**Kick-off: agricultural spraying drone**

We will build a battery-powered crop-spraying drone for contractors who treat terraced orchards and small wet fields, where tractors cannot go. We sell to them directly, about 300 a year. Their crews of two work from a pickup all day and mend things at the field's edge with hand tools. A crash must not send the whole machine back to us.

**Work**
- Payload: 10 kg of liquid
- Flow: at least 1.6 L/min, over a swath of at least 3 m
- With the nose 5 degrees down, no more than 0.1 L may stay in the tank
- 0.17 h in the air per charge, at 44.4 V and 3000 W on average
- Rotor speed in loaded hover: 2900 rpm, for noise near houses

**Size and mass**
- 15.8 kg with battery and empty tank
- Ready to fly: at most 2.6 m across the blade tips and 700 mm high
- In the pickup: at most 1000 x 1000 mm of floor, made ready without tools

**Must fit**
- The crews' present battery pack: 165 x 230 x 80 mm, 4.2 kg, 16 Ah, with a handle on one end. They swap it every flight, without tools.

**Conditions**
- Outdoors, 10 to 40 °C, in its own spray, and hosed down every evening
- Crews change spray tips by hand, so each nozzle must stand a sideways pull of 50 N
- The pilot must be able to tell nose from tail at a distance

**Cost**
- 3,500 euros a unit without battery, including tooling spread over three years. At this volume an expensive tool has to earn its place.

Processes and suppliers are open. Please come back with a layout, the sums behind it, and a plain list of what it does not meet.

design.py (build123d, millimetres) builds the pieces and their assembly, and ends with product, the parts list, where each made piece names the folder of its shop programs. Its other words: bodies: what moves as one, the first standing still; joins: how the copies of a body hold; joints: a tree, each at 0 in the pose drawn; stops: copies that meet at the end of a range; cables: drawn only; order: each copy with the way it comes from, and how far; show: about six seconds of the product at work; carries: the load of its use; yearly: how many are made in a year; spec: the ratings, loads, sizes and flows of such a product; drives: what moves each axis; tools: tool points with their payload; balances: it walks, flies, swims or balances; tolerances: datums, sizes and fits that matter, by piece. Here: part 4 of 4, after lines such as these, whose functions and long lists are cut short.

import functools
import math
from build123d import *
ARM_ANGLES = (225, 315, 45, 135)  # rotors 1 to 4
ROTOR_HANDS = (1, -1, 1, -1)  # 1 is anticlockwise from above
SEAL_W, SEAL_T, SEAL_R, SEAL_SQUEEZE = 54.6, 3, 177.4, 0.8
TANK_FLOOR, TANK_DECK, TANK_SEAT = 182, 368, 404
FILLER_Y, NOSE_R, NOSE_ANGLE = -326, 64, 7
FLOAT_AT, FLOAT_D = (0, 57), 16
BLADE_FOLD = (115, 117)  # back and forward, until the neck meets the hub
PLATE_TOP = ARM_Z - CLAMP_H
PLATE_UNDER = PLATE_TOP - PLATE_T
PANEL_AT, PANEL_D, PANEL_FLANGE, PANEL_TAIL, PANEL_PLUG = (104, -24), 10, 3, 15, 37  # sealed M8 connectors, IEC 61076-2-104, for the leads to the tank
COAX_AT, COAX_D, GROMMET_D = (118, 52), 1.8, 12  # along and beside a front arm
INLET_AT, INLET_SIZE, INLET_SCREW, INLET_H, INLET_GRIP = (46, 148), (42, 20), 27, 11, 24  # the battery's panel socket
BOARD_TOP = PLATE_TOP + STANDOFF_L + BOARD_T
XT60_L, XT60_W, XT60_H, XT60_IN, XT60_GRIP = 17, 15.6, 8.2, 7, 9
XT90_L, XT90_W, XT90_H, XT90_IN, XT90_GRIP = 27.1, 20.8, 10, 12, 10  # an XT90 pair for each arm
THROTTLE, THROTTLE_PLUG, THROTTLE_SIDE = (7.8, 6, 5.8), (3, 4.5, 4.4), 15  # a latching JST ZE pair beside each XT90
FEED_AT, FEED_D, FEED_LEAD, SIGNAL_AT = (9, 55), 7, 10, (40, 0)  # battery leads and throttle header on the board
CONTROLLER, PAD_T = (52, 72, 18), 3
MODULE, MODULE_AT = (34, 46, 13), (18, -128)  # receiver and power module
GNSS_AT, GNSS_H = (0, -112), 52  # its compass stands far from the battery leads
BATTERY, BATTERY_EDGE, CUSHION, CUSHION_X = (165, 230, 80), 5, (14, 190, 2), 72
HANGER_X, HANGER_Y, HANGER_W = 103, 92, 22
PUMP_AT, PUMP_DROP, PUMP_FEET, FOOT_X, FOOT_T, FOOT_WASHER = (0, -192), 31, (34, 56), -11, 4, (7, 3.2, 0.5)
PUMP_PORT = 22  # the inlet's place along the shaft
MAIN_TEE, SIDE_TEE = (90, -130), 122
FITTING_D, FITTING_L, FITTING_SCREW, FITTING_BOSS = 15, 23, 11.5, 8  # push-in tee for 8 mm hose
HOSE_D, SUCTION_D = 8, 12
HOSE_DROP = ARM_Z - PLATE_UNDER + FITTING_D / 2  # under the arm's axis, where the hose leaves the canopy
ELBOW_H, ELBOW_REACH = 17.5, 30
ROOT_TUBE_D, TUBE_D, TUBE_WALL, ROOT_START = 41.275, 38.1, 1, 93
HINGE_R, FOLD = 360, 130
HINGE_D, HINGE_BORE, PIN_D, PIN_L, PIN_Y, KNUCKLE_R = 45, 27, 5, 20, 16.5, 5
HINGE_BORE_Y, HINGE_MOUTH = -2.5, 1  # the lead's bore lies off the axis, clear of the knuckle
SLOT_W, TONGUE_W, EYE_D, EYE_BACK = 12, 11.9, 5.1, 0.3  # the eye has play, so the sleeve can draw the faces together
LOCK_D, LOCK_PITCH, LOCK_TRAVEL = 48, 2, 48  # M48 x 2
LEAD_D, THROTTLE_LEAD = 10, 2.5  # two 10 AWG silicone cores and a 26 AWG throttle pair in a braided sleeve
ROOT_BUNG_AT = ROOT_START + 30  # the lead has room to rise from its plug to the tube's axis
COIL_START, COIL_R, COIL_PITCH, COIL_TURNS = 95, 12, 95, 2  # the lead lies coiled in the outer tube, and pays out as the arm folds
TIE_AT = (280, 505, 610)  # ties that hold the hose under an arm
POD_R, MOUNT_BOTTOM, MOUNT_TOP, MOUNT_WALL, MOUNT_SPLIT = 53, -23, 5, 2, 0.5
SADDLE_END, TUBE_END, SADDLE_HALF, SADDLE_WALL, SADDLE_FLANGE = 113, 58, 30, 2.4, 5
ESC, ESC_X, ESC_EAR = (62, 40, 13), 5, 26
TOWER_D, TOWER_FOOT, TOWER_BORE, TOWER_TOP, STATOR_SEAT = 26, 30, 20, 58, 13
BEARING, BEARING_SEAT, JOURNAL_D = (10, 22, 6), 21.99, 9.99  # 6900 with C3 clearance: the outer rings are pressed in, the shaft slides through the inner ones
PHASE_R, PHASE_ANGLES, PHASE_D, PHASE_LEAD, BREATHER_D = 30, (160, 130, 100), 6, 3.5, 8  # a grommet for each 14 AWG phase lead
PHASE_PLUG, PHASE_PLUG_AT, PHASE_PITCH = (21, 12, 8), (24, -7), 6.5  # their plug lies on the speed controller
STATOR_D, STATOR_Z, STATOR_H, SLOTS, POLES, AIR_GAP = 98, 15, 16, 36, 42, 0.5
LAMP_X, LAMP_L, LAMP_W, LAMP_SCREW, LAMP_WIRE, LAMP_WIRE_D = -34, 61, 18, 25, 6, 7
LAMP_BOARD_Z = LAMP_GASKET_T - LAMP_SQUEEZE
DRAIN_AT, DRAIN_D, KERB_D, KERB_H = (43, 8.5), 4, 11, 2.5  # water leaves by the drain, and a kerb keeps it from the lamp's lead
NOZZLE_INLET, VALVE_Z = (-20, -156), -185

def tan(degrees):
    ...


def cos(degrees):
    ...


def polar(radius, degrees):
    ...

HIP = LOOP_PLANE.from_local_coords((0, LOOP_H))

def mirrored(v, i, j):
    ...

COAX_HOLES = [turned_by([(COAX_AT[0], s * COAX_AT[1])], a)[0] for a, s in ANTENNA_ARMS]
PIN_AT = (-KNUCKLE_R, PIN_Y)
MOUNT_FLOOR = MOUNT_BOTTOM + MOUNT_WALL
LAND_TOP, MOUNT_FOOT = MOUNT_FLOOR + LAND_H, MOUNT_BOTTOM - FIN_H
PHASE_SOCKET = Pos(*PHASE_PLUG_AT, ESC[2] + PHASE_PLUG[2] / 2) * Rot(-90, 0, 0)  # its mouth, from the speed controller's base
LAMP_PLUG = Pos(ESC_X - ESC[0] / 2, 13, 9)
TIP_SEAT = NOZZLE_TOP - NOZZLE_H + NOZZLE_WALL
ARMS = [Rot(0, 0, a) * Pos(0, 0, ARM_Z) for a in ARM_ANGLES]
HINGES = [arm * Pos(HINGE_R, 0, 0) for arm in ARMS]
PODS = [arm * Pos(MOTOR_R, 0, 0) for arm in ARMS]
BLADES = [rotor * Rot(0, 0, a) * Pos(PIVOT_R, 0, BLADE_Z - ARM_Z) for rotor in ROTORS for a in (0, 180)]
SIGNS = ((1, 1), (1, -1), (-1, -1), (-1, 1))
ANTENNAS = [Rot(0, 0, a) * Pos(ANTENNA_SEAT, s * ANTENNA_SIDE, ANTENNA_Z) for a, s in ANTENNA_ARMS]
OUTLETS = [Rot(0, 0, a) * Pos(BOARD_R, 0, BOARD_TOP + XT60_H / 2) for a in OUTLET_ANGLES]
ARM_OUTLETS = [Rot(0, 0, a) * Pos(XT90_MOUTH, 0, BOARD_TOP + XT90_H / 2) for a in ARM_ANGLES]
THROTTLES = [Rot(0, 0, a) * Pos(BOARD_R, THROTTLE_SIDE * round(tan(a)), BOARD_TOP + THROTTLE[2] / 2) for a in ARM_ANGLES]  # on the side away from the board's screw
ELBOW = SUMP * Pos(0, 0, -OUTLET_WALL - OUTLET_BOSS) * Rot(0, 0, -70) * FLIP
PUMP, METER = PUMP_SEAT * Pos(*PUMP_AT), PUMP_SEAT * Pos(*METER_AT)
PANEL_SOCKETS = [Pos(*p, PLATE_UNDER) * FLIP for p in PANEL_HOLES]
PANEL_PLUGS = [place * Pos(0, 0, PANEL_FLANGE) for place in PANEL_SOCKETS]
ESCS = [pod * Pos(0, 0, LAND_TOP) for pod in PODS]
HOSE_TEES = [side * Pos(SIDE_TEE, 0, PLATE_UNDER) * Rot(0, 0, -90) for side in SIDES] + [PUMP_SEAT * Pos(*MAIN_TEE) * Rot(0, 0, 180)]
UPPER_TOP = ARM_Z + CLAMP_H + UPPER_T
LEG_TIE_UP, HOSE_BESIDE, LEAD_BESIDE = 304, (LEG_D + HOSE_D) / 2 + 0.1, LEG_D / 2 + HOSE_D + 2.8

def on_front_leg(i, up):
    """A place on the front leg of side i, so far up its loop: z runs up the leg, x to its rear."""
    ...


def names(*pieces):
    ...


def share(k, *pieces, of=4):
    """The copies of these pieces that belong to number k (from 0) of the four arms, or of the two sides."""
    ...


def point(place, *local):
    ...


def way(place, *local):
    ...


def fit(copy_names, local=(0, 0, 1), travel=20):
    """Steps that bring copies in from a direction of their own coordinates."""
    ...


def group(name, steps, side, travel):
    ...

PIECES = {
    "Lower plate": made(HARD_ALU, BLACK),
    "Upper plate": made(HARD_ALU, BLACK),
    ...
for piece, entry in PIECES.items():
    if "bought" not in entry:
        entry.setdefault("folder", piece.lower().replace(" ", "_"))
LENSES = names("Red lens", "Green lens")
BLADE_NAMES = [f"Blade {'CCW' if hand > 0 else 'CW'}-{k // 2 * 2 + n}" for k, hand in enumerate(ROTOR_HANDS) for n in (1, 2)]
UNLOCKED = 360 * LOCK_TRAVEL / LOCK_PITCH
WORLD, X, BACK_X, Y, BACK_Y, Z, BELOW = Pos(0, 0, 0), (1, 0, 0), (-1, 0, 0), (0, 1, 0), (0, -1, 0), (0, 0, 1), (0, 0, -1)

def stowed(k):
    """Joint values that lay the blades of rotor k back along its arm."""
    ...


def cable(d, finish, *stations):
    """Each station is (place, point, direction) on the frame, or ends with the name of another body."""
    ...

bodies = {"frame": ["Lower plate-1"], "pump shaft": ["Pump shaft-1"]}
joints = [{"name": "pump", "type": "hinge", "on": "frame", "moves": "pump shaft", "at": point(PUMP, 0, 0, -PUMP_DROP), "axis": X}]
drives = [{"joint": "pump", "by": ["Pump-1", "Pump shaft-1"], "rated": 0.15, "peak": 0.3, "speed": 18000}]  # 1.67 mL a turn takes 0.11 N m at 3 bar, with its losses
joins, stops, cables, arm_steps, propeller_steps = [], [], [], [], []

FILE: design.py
for k, (arm, hinge, pod) in enumerate(zip(ARMS, HINGES, PODS)):
    n, mine, outer = k + 1, functools.partial(share, k), f"arm {k + 1}"
    blades, bushes, washers = BLADE_NAMES[2 * k:2 * k + 2], mine("Blade bush"), mine("Friction washer")
    bodies[outer] = [LENSES[k]] + mine(
        "Hinge tongue", "Tongue bush", "Drag ring", "Outer tube", "Tongue rivet", "Mount rivet", "Arm tie", "Fold strap", "Tube bung", "Motor mount", "Mount cap", "Mount screw, thread lock",
        "Speed controller", "Controller screw, thread lock", "Phase plug", "Motor base", "Motor screw, thread lock", "Phase grommet", "Stator core", "Stator winding", "Bearing outer",
        "Lamp gasket", "Lamp board", "Lens screw, nylon patch", "Stalk flange", "Flange screw, thread lock", "Nozzle stalk", "Nozzle body", "Tip filter", "Spray tip", "Nozzle cap")
    bodies[f"sleeve {n}"] = mine("Lock sleeve")
    bodies[f"rotor {n}"] = mine("Motor bell", "Magnet ring", "Motor shaft", "Shim ring", "Wave washer", "Bearing inner", "Circlip", "Propeller hub", "Hub plate", "Hub screw, thread lock",
                                "Friction washer", "Pivot bolt", "Pivot washer", "Pivot nut")
    joints += [
        # The sleeve holds the arm open, and its fold strap holds it folded; the strap is drawn stowed only
        {"name": f"fold {n}", "type": "hinge", "on": "frame", "moves": outer, "at": point(hinge, *PIN_AT, 0), "axis": Z, "range": [0, FOLD],
         "after": {f"lock {n}": UNLOCKED, **stowed(k), **stowed(n % 4)}, "holds_by": mine("Lock sleeve", "Hinge tongue")},
        # A union nut: it rides on the arm, but its thread is the fork's; it leaves that after five turns and slides the rest
        {"name": f"lock {n}", "type": "screw", "on": outer, "moves": f"sleeve {n}", "at": point(hinge, 0, 0, 0), "axis": way(arm, *X), "pitch": LOCK_PITCH, "range": [0, UNLOCKED], "comes_out": True},
        {"name": f"rotor {n}", "type": "hinge", "on": outer, "moves": f"rotor {n}", "at": point(pod, 0, 0, STATOR_Z), "axis": Z}]
    stops += [{"joint": f"fold {n}", "at": angle, "between": mine("Hinge tongue", "Hinge fork")} for angle in (0, FOLD)]
    drives.append({"joint": f"rotor {n}", "by": mine("Stator core", "Magnet ring"), "rated": 3.2, "peak": 6, "speed": 25200})
    for side, name, bush, place, washer in zip("ab", blades, bushes, BLADES[2 * k:], washers[::2]):
        back, forward = BLADE_FOLD[::ROTOR_HANDS[k]]
        bodies[f"blade {n}{side}"] = [name, bush]
        joins.append([bush, name, "glue"])
        joints.append({"name": f"blade {n}{side}", "type": "hinge", "on": f"rotor {n}", "moves": f"blade {n}{side}", "at": point(place, 0, 0, 0), "axis": Z,
                       "range": [-back, forward], "holds_by": [washer, name]})
    for first, second, how in (
            ("Hinge fork", "Root tube", "glue"), ("Hinge tongue", "Outer tube", "glue"), ("Hinge pin", "Hinge fork", "glue"),
            ("Fork bush", "Hinge fork", "glue"), ("Tongue bush", "Hinge tongue", "glue"), ("Root bung", "Root tube", "press"),
            ("Arm seal", "Root tube", "press"), ("Mount cap", "Outer tube", "clamp"), ("Tube bung", "Outer tube", "press"), ("Root tie", "Root tube", "tie"),
            ("Arm tie", "Outer tube", "tie"), ("Bearing outer", "Motor base", "press"), ("Stator core", "Motor base", "glue"), ("Fold strap", "Outer tube", "tie"),
            ("Motor shaft", "Motor bell", "press"), ("Magnet ring", "Motor bell", "glue"), ("Nozzle stalk", "Stalk flange", "glue"), ("Nozzle body", "Nozzle stalk", "glue")):
        joins += [[name, *mine(second), how] for name in mine(first)]

    motor = [
        {"put": mine("Motor base")}, *fit(mine("Phase grommet")), *fit(mine("Bearing outer", "Bearing inner"), BELOW), *fit(mine("Stator core", "Stator winding"), travel=60),
        *group(f"bell {n}", [{"put": mine("Motor bell")}, *fit(mine("Motor shaft"), travel=80), *fit(mine("Magnet ring"), BELOW, 50),
                             *fit(mine("Shim ring"), BELOW, 70), *fit(mine("Wave washer"), BELOW, 70)], Z, 70),
        *fit(mine("Circlip"), BELOW)]
    nozzle = [
        {"put": mine("Nozzle body")}, *fit(mine("Nozzle stalk")), *fit(mine("Tip filter"), BELOW, 30), *fit(mine("Spray tip"), BELOW), *fit(mine("Nozzle cap"), travel=50)]
    arm_steps += group(f"whole arm {n}", [
        {"put": mine("Outer tube")}, *fit(mine("Hinge tongue"), BACK_X, 40), *fit(mine("Tongue rivet")), *fit(mine("Tongue bush", "Drag ring"), BELOW, 30),
        *fit(mine("Hinge fork"), BACK_X), *fit(mine("Fork bush"), BELOW, 70), *fit(mine("Hinge pin"), travel=40), *fit(mine("Root tube"), BACK_X, 40), *fit(mine("Fork rivet")),
        *fit(mine("Arm seal", "Root bung"), BELOW, 100), *fit(mine("Lock sleeve"), X, 400), *fit(mine("Tube bung")),
        *fit(mine("Motor mount"), BELOW, 40), *fit(mine("Mount cap"), travel=30), *fit(mine("Mount screw, thread lock")), *fit(mine("Mount rivet")),
        *fit(mine("Speed controller"), travel=40), *fit(mine("Controller screw, thread lock"), travel=40),
        {"put": mine("Phase plug"), "path": [[8 * v for v in way(pod, *Y)], [0, 0, 30]]},
        *fit(mine("Lamp gasket")[:1]), *fit(mine("Lamp board")), *fit(mine("Lamp gasket")[1:]), *fit([LENSES[k]]), *fit(mine("Lens screw, nylon patch")),
        *group(f"motor {n}", motor, Z, 30), *fit(mine("Motor screw, thread lock"), travel=40), *fit(mine("Stalk flange")), *fit(mine("Flange screw, thread lock"), travel=40),
        *group(f"nozzle {n}", nozzle, BELOW, 30)], Z, 320)
    propeller_steps += group(f"propeller {n}", [
        {"put": mine("Propeller hub")}, *fit(washers[::2]), *fit(blades), *fit(bushes), *fit(washers[1::2]), *fit(mine("Hub plate")), *fit(mine("Pivot bolt"), travel=30),
        *fit(mine("Pivot washer")), *fit(mine("Pivot nut"))], Z, 30)

    side_tee, toward = HOSE_TEES[cos(ARM_ANGLES[k]) < 0], -round(tan(ARM_ANGLES[k]))
    esc_face = ESC_X - ESC[0] / 2
    coil = [(hinge, (COIL_START + COIL_PITCH * a / 360, *polar(COIL_R, a)), (COIL_PITCH, *polar(2 * math.pi * COIL_R, a + 90)), outer) for a in range(0, 360 * COIL_TURNS + 1, 60)]
    along_arm = [(arm, (ROOT_BUNG_AT, 0, 0), X), (arm, (225, 0, -12), X), (hinge, (-40, HINGE_BORE_Y, 0), X), (hinge, (30, HINGE_BORE_Y, 0), X, outer),
                 *coil, (pod, (-TUBE_END - 14, 0, 0), X, outer), (pod, (-TUBE_END - 3, 0, 0), X, outer), (pod, (esc_face, 0, LAND_TOP + 8), (1, 0, -0.5), outer)]
    cables += [
        cable(LEAD_D, "black rubber", (ARM_OUTLETS[k], (XT90_GRIP, 0, 0), X), *along_arm) | {"wire": "2 x 10 AWG silicone, 200 C, sleeved"},
        cable(THROTTLE_LEAD, "white rubber", (THROTTLES[k], (THROTTLE_PLUG[0], 0, 0), X), *along_arm) | {"wire": "2 x 26 AWG, twisted"},  # from the bung on, inside the lead's sleeve
        *(cable(PHASE_LEAD, "black rubber", (ESCS[k] * PHASE_SOCKET, (pin * PHASE_PITCH, 0, PHASE_PLUG[1]), Z, outer),
                (pod, (*polar(PHASE_R + pin * PHASE_PITCH - 2, a - 45), -5.5), (*polar(1, a + 45), 0), outer),
                *((pod, (*polar(PHASE_R, a), z), Z, outer) for z in (MOUNT_TOP + 1, STATOR_Z - 3.2))) for pin, a in zip((-1, 0, 1), PHASE_ANGLES)),
        cable(1.6, "red rubber", (ESCS[k] * LAMP_PLUG, (-3, 0, 0), BACK_X, outer), (pod, (LAMP_X - 1, LAMP_WIRE + 1, MOUNT_FLOOR + KERB_H), (0, -0.4, -1), outer),
              (pod, (LAMP_X, LAMP_WIRE, MOUNT_BOTTOM - LAMP_BOARD_Z), BELOW, outer)),
        cable(HOSE_D, "#8c9094 plastic", (side_tee, (toward * 12, 0, -FITTING_D / 2), (toward, 0, 0)), (side_tee, (toward * 26, 0, -FITTING_D / 2), (toward, 0, 0)),
              (side_tee, (toward * HANGER_Y, 0, -FITTING_D / 2), (toward, 0, 0)), (arm, (SEAL_R + 8, toward * 6, -HOSE_DROP), X),
              (arm, (TIE_AT[0], 0, -(ROOT_TUBE_D + HOSE_D) / 2 - 0.1), X), (hinge, (-25, 12, -36), (1, 0.15, -0.1)), (hinge, (60, 6, -33), (1, -0.12, 0.12), outer),
              *((arm, (r, 0, -(TUBE_D + HOSE_D) / 2 - 0.1), X, outer) for r in TIE_AT[1:]), (pod, (-115, 0, -35), (1, 0, -0.1), outer), (pod, (-70, 0, -41), (1, 0, -0.3), outer),
              (pod, (NOZZLE_INLET[0], 0, -110), BELOW, outer), (pod, (NOZZLE_INLET[0], 0, NOZZLE_INLET[1] - 12), BELOW, outer))]

joins += [[name, "Tank-1", "weld"] for name in names("Filler neck", "Outlet neck")]
# The knurled inserts are melted in, and the float switch's bung has a barb behind the wall
joins += [[name, "Tank-1", "press"] for name in names("Tank insert", "Float switch")]
joins += [[name, "Lower plate-1", "glue"] for name in names("Rim seal")]
joins += [[name, f"Leg loop-{k + 1}", how] for k in range(2) for piece, how in (("Skid ring", "press"), ("Leg tie", "tie")) for name in share(k, piece, of=2)]
joins += [[name, "Distribution board-1", "solder"] for name in names("XT60 socket", "XT90 socket", "Throttle plug", "Signal plug")]
# Plugs are held by their sprung contacts and pull out by hand
joins += [[plug, socket, "press"] for plug, socket in zip(names("XT60 plug", "XT90 plug", "Battery plug", "Phase plug"), names("XT60 socket", "XT90 socket", "Battery socket", "Speed controller"))]
# The straps close on themselves by hook and loop
joins += [[name, other, "tie"] for name in names("Battery strap") for other in ("Battery tray-1", "Battery-1")]
joins += [["Tail strap-1", name, "tie"] for name in names("Tank hanger")[::2]]
joins += [[name, "Battery tray-1", "glue"] for name in names("Battery cushion")]
joins += [["Vent valve-1", "Filler cap-1", "press"], ["Filler gasket-1", "Filler cap-1", "press"],
          # The electronic units stand on double-sided tape
          ["Damping pad-1", "Distribution board-1", "glue"], ["Flight controller-1", "Damping pad-1", "glue"], ["Receiver-1", "Lower plate-1", "glue"],
          ["Power module-1", "Lower plate-1", "glue"], ["GNSS unit-1", "Upper plate-1", "glue"]]


def down_the_leg(i, across):
    """A lead's way from its plug under side i, down the front leg there."""
    return [(PANEL_PLUGS[i < 0], (across, 0, PANEL_PLUG), Z), (WORLD, (i * 122 + across, -66, 406), (i * 0.4, -1, -0.2)),
            (WORLD, (i * 142 + across, -122, 396), (i * 0.6, -0.8, -0.5)), *((on_front_leg(i, up), (LEAD_BESIDE, across, 0), BELOW) for up in (340, 270)),
            (WORLD, (i * 160, -190 + across, 180), (-i, 0.5, -0.25))]


def socket_tail(i, across):
    return PANEL_SOCKETS[i < 0], (0, across, -PANEL_TAIL), Z


def controller_plug(x, end):
    return WORLD, (x, end * (CONTROLLER[1] / 2 + 4), BOARD_TOP + PAD_T + CONTROLLER[2] - 5), (0, end, 0)


# Rails. 44.4 V from the battery (320 A): about 85 A in loaded hover, 136 A at the motors' rated torque and 251 A at their peak, through the 300 A anti-spark plug,
#   which is the isolator, and two 4 AWG leads to the distribution board. 5 V 3 A from the power module for flight controller, receiver, GNSS unit and sensors.
#   12 V 0.1 A from each speed controller for its lamp.
# Rotors 1 to 4: board sockets J1 to J4 (XT90, 40 A continuous, 90 A peak) and throttle headers J9 to J12, sleeved 2 x 10 AWG and throttle pair through the arm,
#   80 A speed controller, phase plug, three leads. A motor takes 34 A at its rated torque and 58 A in a burst at full speed; the peak of 63 A flows only while it speeds up.
# Pump: socket J5 behind a 3 A fuse, the left panel socket, three cores down the left leg to its own driver, 1.4 A. Power module: socket J6 behind a 3 A fuse.
# Flowmeter and float switch (through the right panel socket), receiver and GNSS unit: one lead each to the flight controller, whose five throttle lines go to the board's header J7.
# There are no brakes or encoders; the stop is on the radio, and the flight controller takes all throttles to zero.
MODULE_REAR, MODULE_Z = MODULE_AT[1] + MODULE[1] / 2, PLATE_TOP + MODULE[2] - 5
for s, finish in ((1, "red rubber"), (-1, "black rubber")):
    x, y = INLET_AT[0] + FEED_AT[0] * s, INLET_AT[1]
    cables += [
        cable(FEED_LEAD, finish, (WORLD, (-56 - 7 * s, BATTERY[1] / 2, 432), Y), (WORLD, (-38 - 7 * s, 208 + 6 * s, 411 + 3 * s), (1, 0.4, -0.5)),
              (WORLD, (x - 18, y + 38, 394), (0.8, -1, 0.2)), (WORLD, (x, y, PLATE_TOP - INLET_H - INLET_GRIP), Z)),
        cable(FEED_LEAD, finish, (WORLD, (x, y, PLATE_TOP + INLET_H), Z), (WORLD, (x - 14, y - 28, 518), (-0.5, -1, 0)), (WORLD, (s * FEED_AT[0] + 14, FEED_AT[1] + 28, 518), (-0.5, -1, 0)),
              (WORLD, (s * FEED_AT[0], FEED_AT[1], BOARD_TOP), BELOW))]
for antenna, (x, y), start in zip(ANTENNAS, COAX_HOLES, (-26, -10)):
    cables.append(cable(COAX_D, "black rubber", (WORLD, (start, MODULE_AT[1] - 16, PLATE_TOP + MODULE[2]), Z), (WORLD, ((start + x) / 2, -135, 502), (x - start, 18, 0)),
                        (WORLD, (x, y, PLATE_TOP + 10), BELOW), (WORLD, (x, y, PLATE_UNDER), BELOW), (antenna, (-33, 0, 0), X), (antenna, (-9, 0, 0), X)))
for i, side_tee in zip((1, -1), HOSE_TEES):
    cables.append(cable(HOSE_D, "black plastic", *((HOSE_TEES[2], (-i * out, 0, -FITTING_D / 2), (-i, 0, 0)) for out in (12, 125 - i * MAIN_TEE[0])),
                        (WORLD, (i * 196, -185, 202), (i * 0.35, -1, 0.3)), *((on_front_leg(i, up), (HOSE_BESIDE, 0, 0), Z) for up in (265, 345)),
                        (WORLD, (i * 174, -95, 400), (0, 1, 0.1)), (WORLD, (i * 174, -7, 436), (0, 0.45, 1)),
                        *((side_tee, (0, out, -FITTING_D / 2), BACK_Y) for out in (FITTING_L, 12))))
cables += [
    cable(3.5, "red rubber", (OUTLETS[1], (XT60_GRIP, 0, 0), X), (WORLD, (8, MODULE_REAR, MODULE_Z + 1), BACK_Y)),
    cable(2.5, "white rubber", controller_plug(-17, -1), (WORLD, (-18, -68, 502), (0, -1, -0.3)), (WORLD, (-MODULE_AT[0], MODULE_REAR + 4, MODULE_Z), BACK_Y)),
    cable(2.5, "white rubber", controller_plug(-6, -1), (WORLD, (12, -70, 502), (0.8, -1, -0.3)), (WORLD, (MODULE_AT[0] + 8, MODULE_REAR + 4, MODULE_Z), BACK_Y)),
    cable(3, "black rubber", controller_plug(-17, 1), (WORLD, (-17, 55, 519), Z), (WORLD, (-15, 30, 535), BACK_Y),
          (WORLD, (0, GNSS_AT[1] + 27, UPPER_TOP + GNSS_H - 10), BACK_Y)),
    cable(3, "white rubber", controller_plug(17, 1), (WORLD, (29, 52, 508), (1, 0, 0.3)), (WORLD, (SIGNAL_AT[0] + 1, 38, 513), BACK_Y), (WORLD, (SIGNAL_AT[0], 15, 513), BACK_Y),
          (WORLD, (*SIGNAL_AT, BOARD_TOP + 10), BELOW)),
    cable(4, "black rubber", (OUTLETS[0], (XT60_GRIP, 0, 0), X), (WORLD, (-99, -11, 501), (-0.5, -1, 0)), socket_tail(-1, 0)),
    cable(4, "black rubber", *down_the_leg(-1, 0), (PUMP, (-78, 12, -PUMP_DROP), X)),
    cable(2.5, "black rubber", controller_plug(17, -1), (WORLD, (31, -52, 506), X), (WORLD, (84, -25, 502), (1, 0.2, -0.1)), socket_tail(1, -1.3)),
    cable(2.5, "black rubber", *down_the_leg(1, 1.3), (METER, (70, -16, -26), (-1, 0.6, 0)), (METER, (18, 0, -14), BACK_X)),
    cable(2.5, "black rubber", controller_plug(6, -1), (WORLD, (28, -56, 506), X), (WORLD, (84, -28, 502), (1, 0.2, -0.1)), socket_tail(1, 1.3)),
    cable(2.5, "black rubber", *down_the_leg(1, -1.3), (METER, (70, -12, -26), (-0.6, 1, 0)), (WORLD, (FLOAT_AT[0] + 24, FLOAT_AT[1] - 8, TANK_FLOOR - 26), (-1, 0.8, 0)),
          (WORLD, (*FLOAT_AT, TANK_FLOOR - 10), Z)),
    cable(SUCTION_D, "#8c9094 plastic", *((ELBOW, (out, 0, ELBOW_H), X) for out in (14, ELBOW_REACH)), *((METER, (0, out, -PUMP_DROP), BACK_Y) for out in (36, 24))),
    cable(SUCTION_D, "#8c9094 plastic", (METER, (0, -24, -PUMP_DROP), BACK_Y), (PUMP, (PUMP_PORT, 30, -PUMP_DROP), BACK_Y)),
    cable(HOSE_D, "black plastic", *((PUMP, (out, 0, -PUMP_DROP), X) for out in (45, 56)), *((HOSE_TEES[2], (0, out, -FITTING_D / 2), BACK_Y) for out in (FITTING_L, 12)))]

# Leads, with their plugs on, and hoses are laid in as each limb is built; the order leaves them out
tank_steps = [
    {"put": ["Tank-1"]}, *fit(names("Filler neck", "Outlet neck", "Tank insert")), *fit(share(1, "Tank washer", of=2)), *fit(["Pump plate-1"], BELOW),
    *fit(share(0, "Tank washer", of=2)), *fit(names("Tank screw, thread lock")),
    *fit(["Pump-1", "Pump shaft-1"], BELOW), *fit(["Flowmeter-1", "Hose tee-3"], BELOW), *fit(names("Foot washer")),
    *fit(names("Pump screw, thread lock", "Main tee screw, thread lock")), *fit(["Float switch-1"], BELOW, 50),
    *group("outlet", [{"put": ["Outlet cap-1"]}, *fit(["Outlet elbow-1"]), *fit(["Outlet gasket-1"], travel=30), *fit(["Strainer-1"], travel=30),
                      *fit(["Outlet gasket-2"], travel=60)], BELOW, 60)]
# An arm's plug backs into the mouth of its root tube, drops in line with its socket, and is pushed home
PLUG_BACK = XT90_IN + 1
plug_steps = [{"put": [name], "path": [point(Rot(0, 0, a), *move) for move in ((PLUG_BACK, 0, 0), (0, 0, XT90_H + 1), (-PLUG_BACK, 0, 0), (0, 0, 40))]}
              for name, a in zip(names("XT90 plug"), ARM_ANGLES)]
order = [
    {"put": ["Lower plate-1"]}, *fit(names("Arm saddle"), BACK_Y), *fit(names("Saddle screw, thread lock", "Key screw, thread lock")),
    *fit(names("Canopy bracket", "Antenna bracket", "Standoff", "Battery socket", "Plate grommet", "Sensor socket", "Pump socket")), *fit(names("Panel nut")),
    *fit(names("Bracket screw, thread lock", "Inlet screw, thread lock") + share(0, "Board screw, thread lock", of=2)), *fit(names("Hose tee")[:2], BELOW), *fit(names("Side tee screw")), *fit(names("Side tee nut")),
    *group("board", [{"put": ["Distribution board-1"]}, *fit(names("XT60 socket", "XT90 socket", "Throttle plug", "Signal plug"))], Z, 30), *fit(share(1, "Board screw, thread lock", of=2)),
    *fit(["Damping pad-1"]), *fit(["Flight controller-1", "Receiver-1", "Power module-1"]), *fit(names("Antenna"), X), *fit(names("Antenna nut"), travel=10),
    *fit(names("Tank hanger"), BELOW), *fit(names("Hanger screw, thread lock")), *group("tray", [{"put": ["Battery tray-1"]}, *fit(names("Battery cushion"))], BELOW, 120),
    *group("tank", tank_steps, BELOW, 250), *fit(names("Ledge sleeve"), BELOW, 100), *fit(names("Ledge washer"), travel=80), *fit(names("Ledge bolt, thread lock"), travel=120)]
for k, side in enumerate((X, BACK_X)):
    mine = functools.partial(share, k, of=2)
    order += group(f"leg {k + 1}", [{"put": mine("Leg loop")}, {"put": mine("Skid ring"), "along": mine("Leg loop")[0]},
                                    *({"put": [name], "turn": {"at": list(mirrored(HIP, i, j)), "axis": Y, "angle": 90 * i}, "path": [[0, -66 * j, 0], [60 * i, 0, 0]]}
                                      for name, (i, j) in zip(mine("Leg socket"), SIGNS[2 * k:])),
                                    *fit(mine("Leg bolt"), travel=40), *fit(mine("Leg nut"))], side, 200)
order += [
    *fit(names("Socket screw, thread lock")), *fit(names("Rim seal"), BELOW, 3), *fit(names("Sensor plug", "Pump plug")),
    *fit(names("Cross brace"), Y, 30), *fit(names("Tee half")[::2]), *fit(names("Tee half")[1::2]), *fit(names("Tee screw")), *fit(names("Tee nut")),
    *arm_steps, *plug_steps, *fit(names("XT60 plug"), X, 9), *fit(names("Arm cap"), Y, 30), *fit(["Upper plate-1"]), *fit(names("Clamp screw, thread lock"), travel=40), *fit(["GNSS unit-1"]),
    {"put": names("Leg tie", "Root tie", "Arm tie"), "in_place": "tied"}, {"put": names("Fold strap"), "in_place": "wound"},
    *fit(["Canopy-1"], travel=140), *fit(names("Canopy washer")), *fit(names("Canopy screw, nylon patch")),
    *group("filler", [{"put": ["Filler cap-1"]}, *fit(["Filler gasket-1"], travel=40), *fit(["Vent valve-1"])], Z, 40),
    *fit(["Battery-1"], Y, 350), {"put": names("Battery strap", "Tail strap"), "in_place": "threaded"},
    *propeller_steps, *fit(names("Hub screw, thread lock"), travel=30), {"put": ["Battery plug-1"], "path": [[0, 0, -20], [0, 200, 0]]}]

flows = [{"of": "water", "bar": 0, "in": [0, FILLER_Y, TANK_SEAT + 20], "out": point(ELBOW, ELBOW_REACH - 4, 0, ELBOW_H)},
         {"of": "water", "bar": 0, "in": point(METER, 0, 32, -PUMP_DROP), "out": point(METER, 0, -32, -PUMP_DROP), "bore": 7},
         *({"of": "water", "bar": 3, "in": point(pod, NOZZLE_INLET[0], 0, NOZZLE_INLET[1] - 4), "out": point(pod, 0, 0, TIP_SEAT - 5.2)} for pod in PODS)]


def running(turns):
    return {"pump": 360 * turns, **{f"rotor {k + 1}": hand * 360 * turns + stowed(k)[f"rotor {k + 1}"] for k, hand in enumerate(ROTOR_HANDS)}}


product = {
    "name": "Agricultural spraying drone (quadcopter)",
    "yearly": 300,
    "pieces": PIECES,
    "bodies": bodies,
    "joins": joins,
    "joints": joints,
    "stops": stops,
    "drives": drives,
    "cables": cables,
    "order": order,
    "tolerances": {"Motor base": {"features": [{"at": [0, 0, z], "size": [-0.014, 0], "ra": 0.8} for z in (MOUNT_TOP + BEARING[2] / 2, TOWER_TOP - BEARING[2] / 2)]},
                   "Motor shaft": {"features": [{"at": [JOURNAL_D / 2, 0, STATOR_Z], "size": "h5", "ra": 0.4}]},
                   "Hinge fork": {"features": [{"at": [*PIN_AT, -(SLOT_W + PIN_L) / 4], "size": "H7"}]}},
    "balances": True,
    "tools": [{"on": "Tank-1", "at": [0, 0, TANK_FLOOR], "payload_kg": 10}],  # the payload is the liquid, spread over the tank's floor
    "carries": [{"on": ["Tank-1"], "newtons": 130}],  # brim full
    "show": [{"move": running(6), "seconds": 4, "steady": True, "light": True},
             {"move": {joint: value for k in range(4) for joint, value in stowed(k).items() if "blade" in joint}, "seconds": 0.8},
             {"move": {f"lock {k + 1}": UNLOCKED for k in range(4)}, "seconds": 0.7},
             {"move": {f"fold {k + 1}": FOLD for k in range(4)}, "seconds": 1.5}],
    "spec": {"grams": 15800, "volts": 44.4, "watts": 3000, "run_hours": 0.17, "use": "outdoor", "celsius": [10, 40], "rpm": 2900, "flows": flows},
}
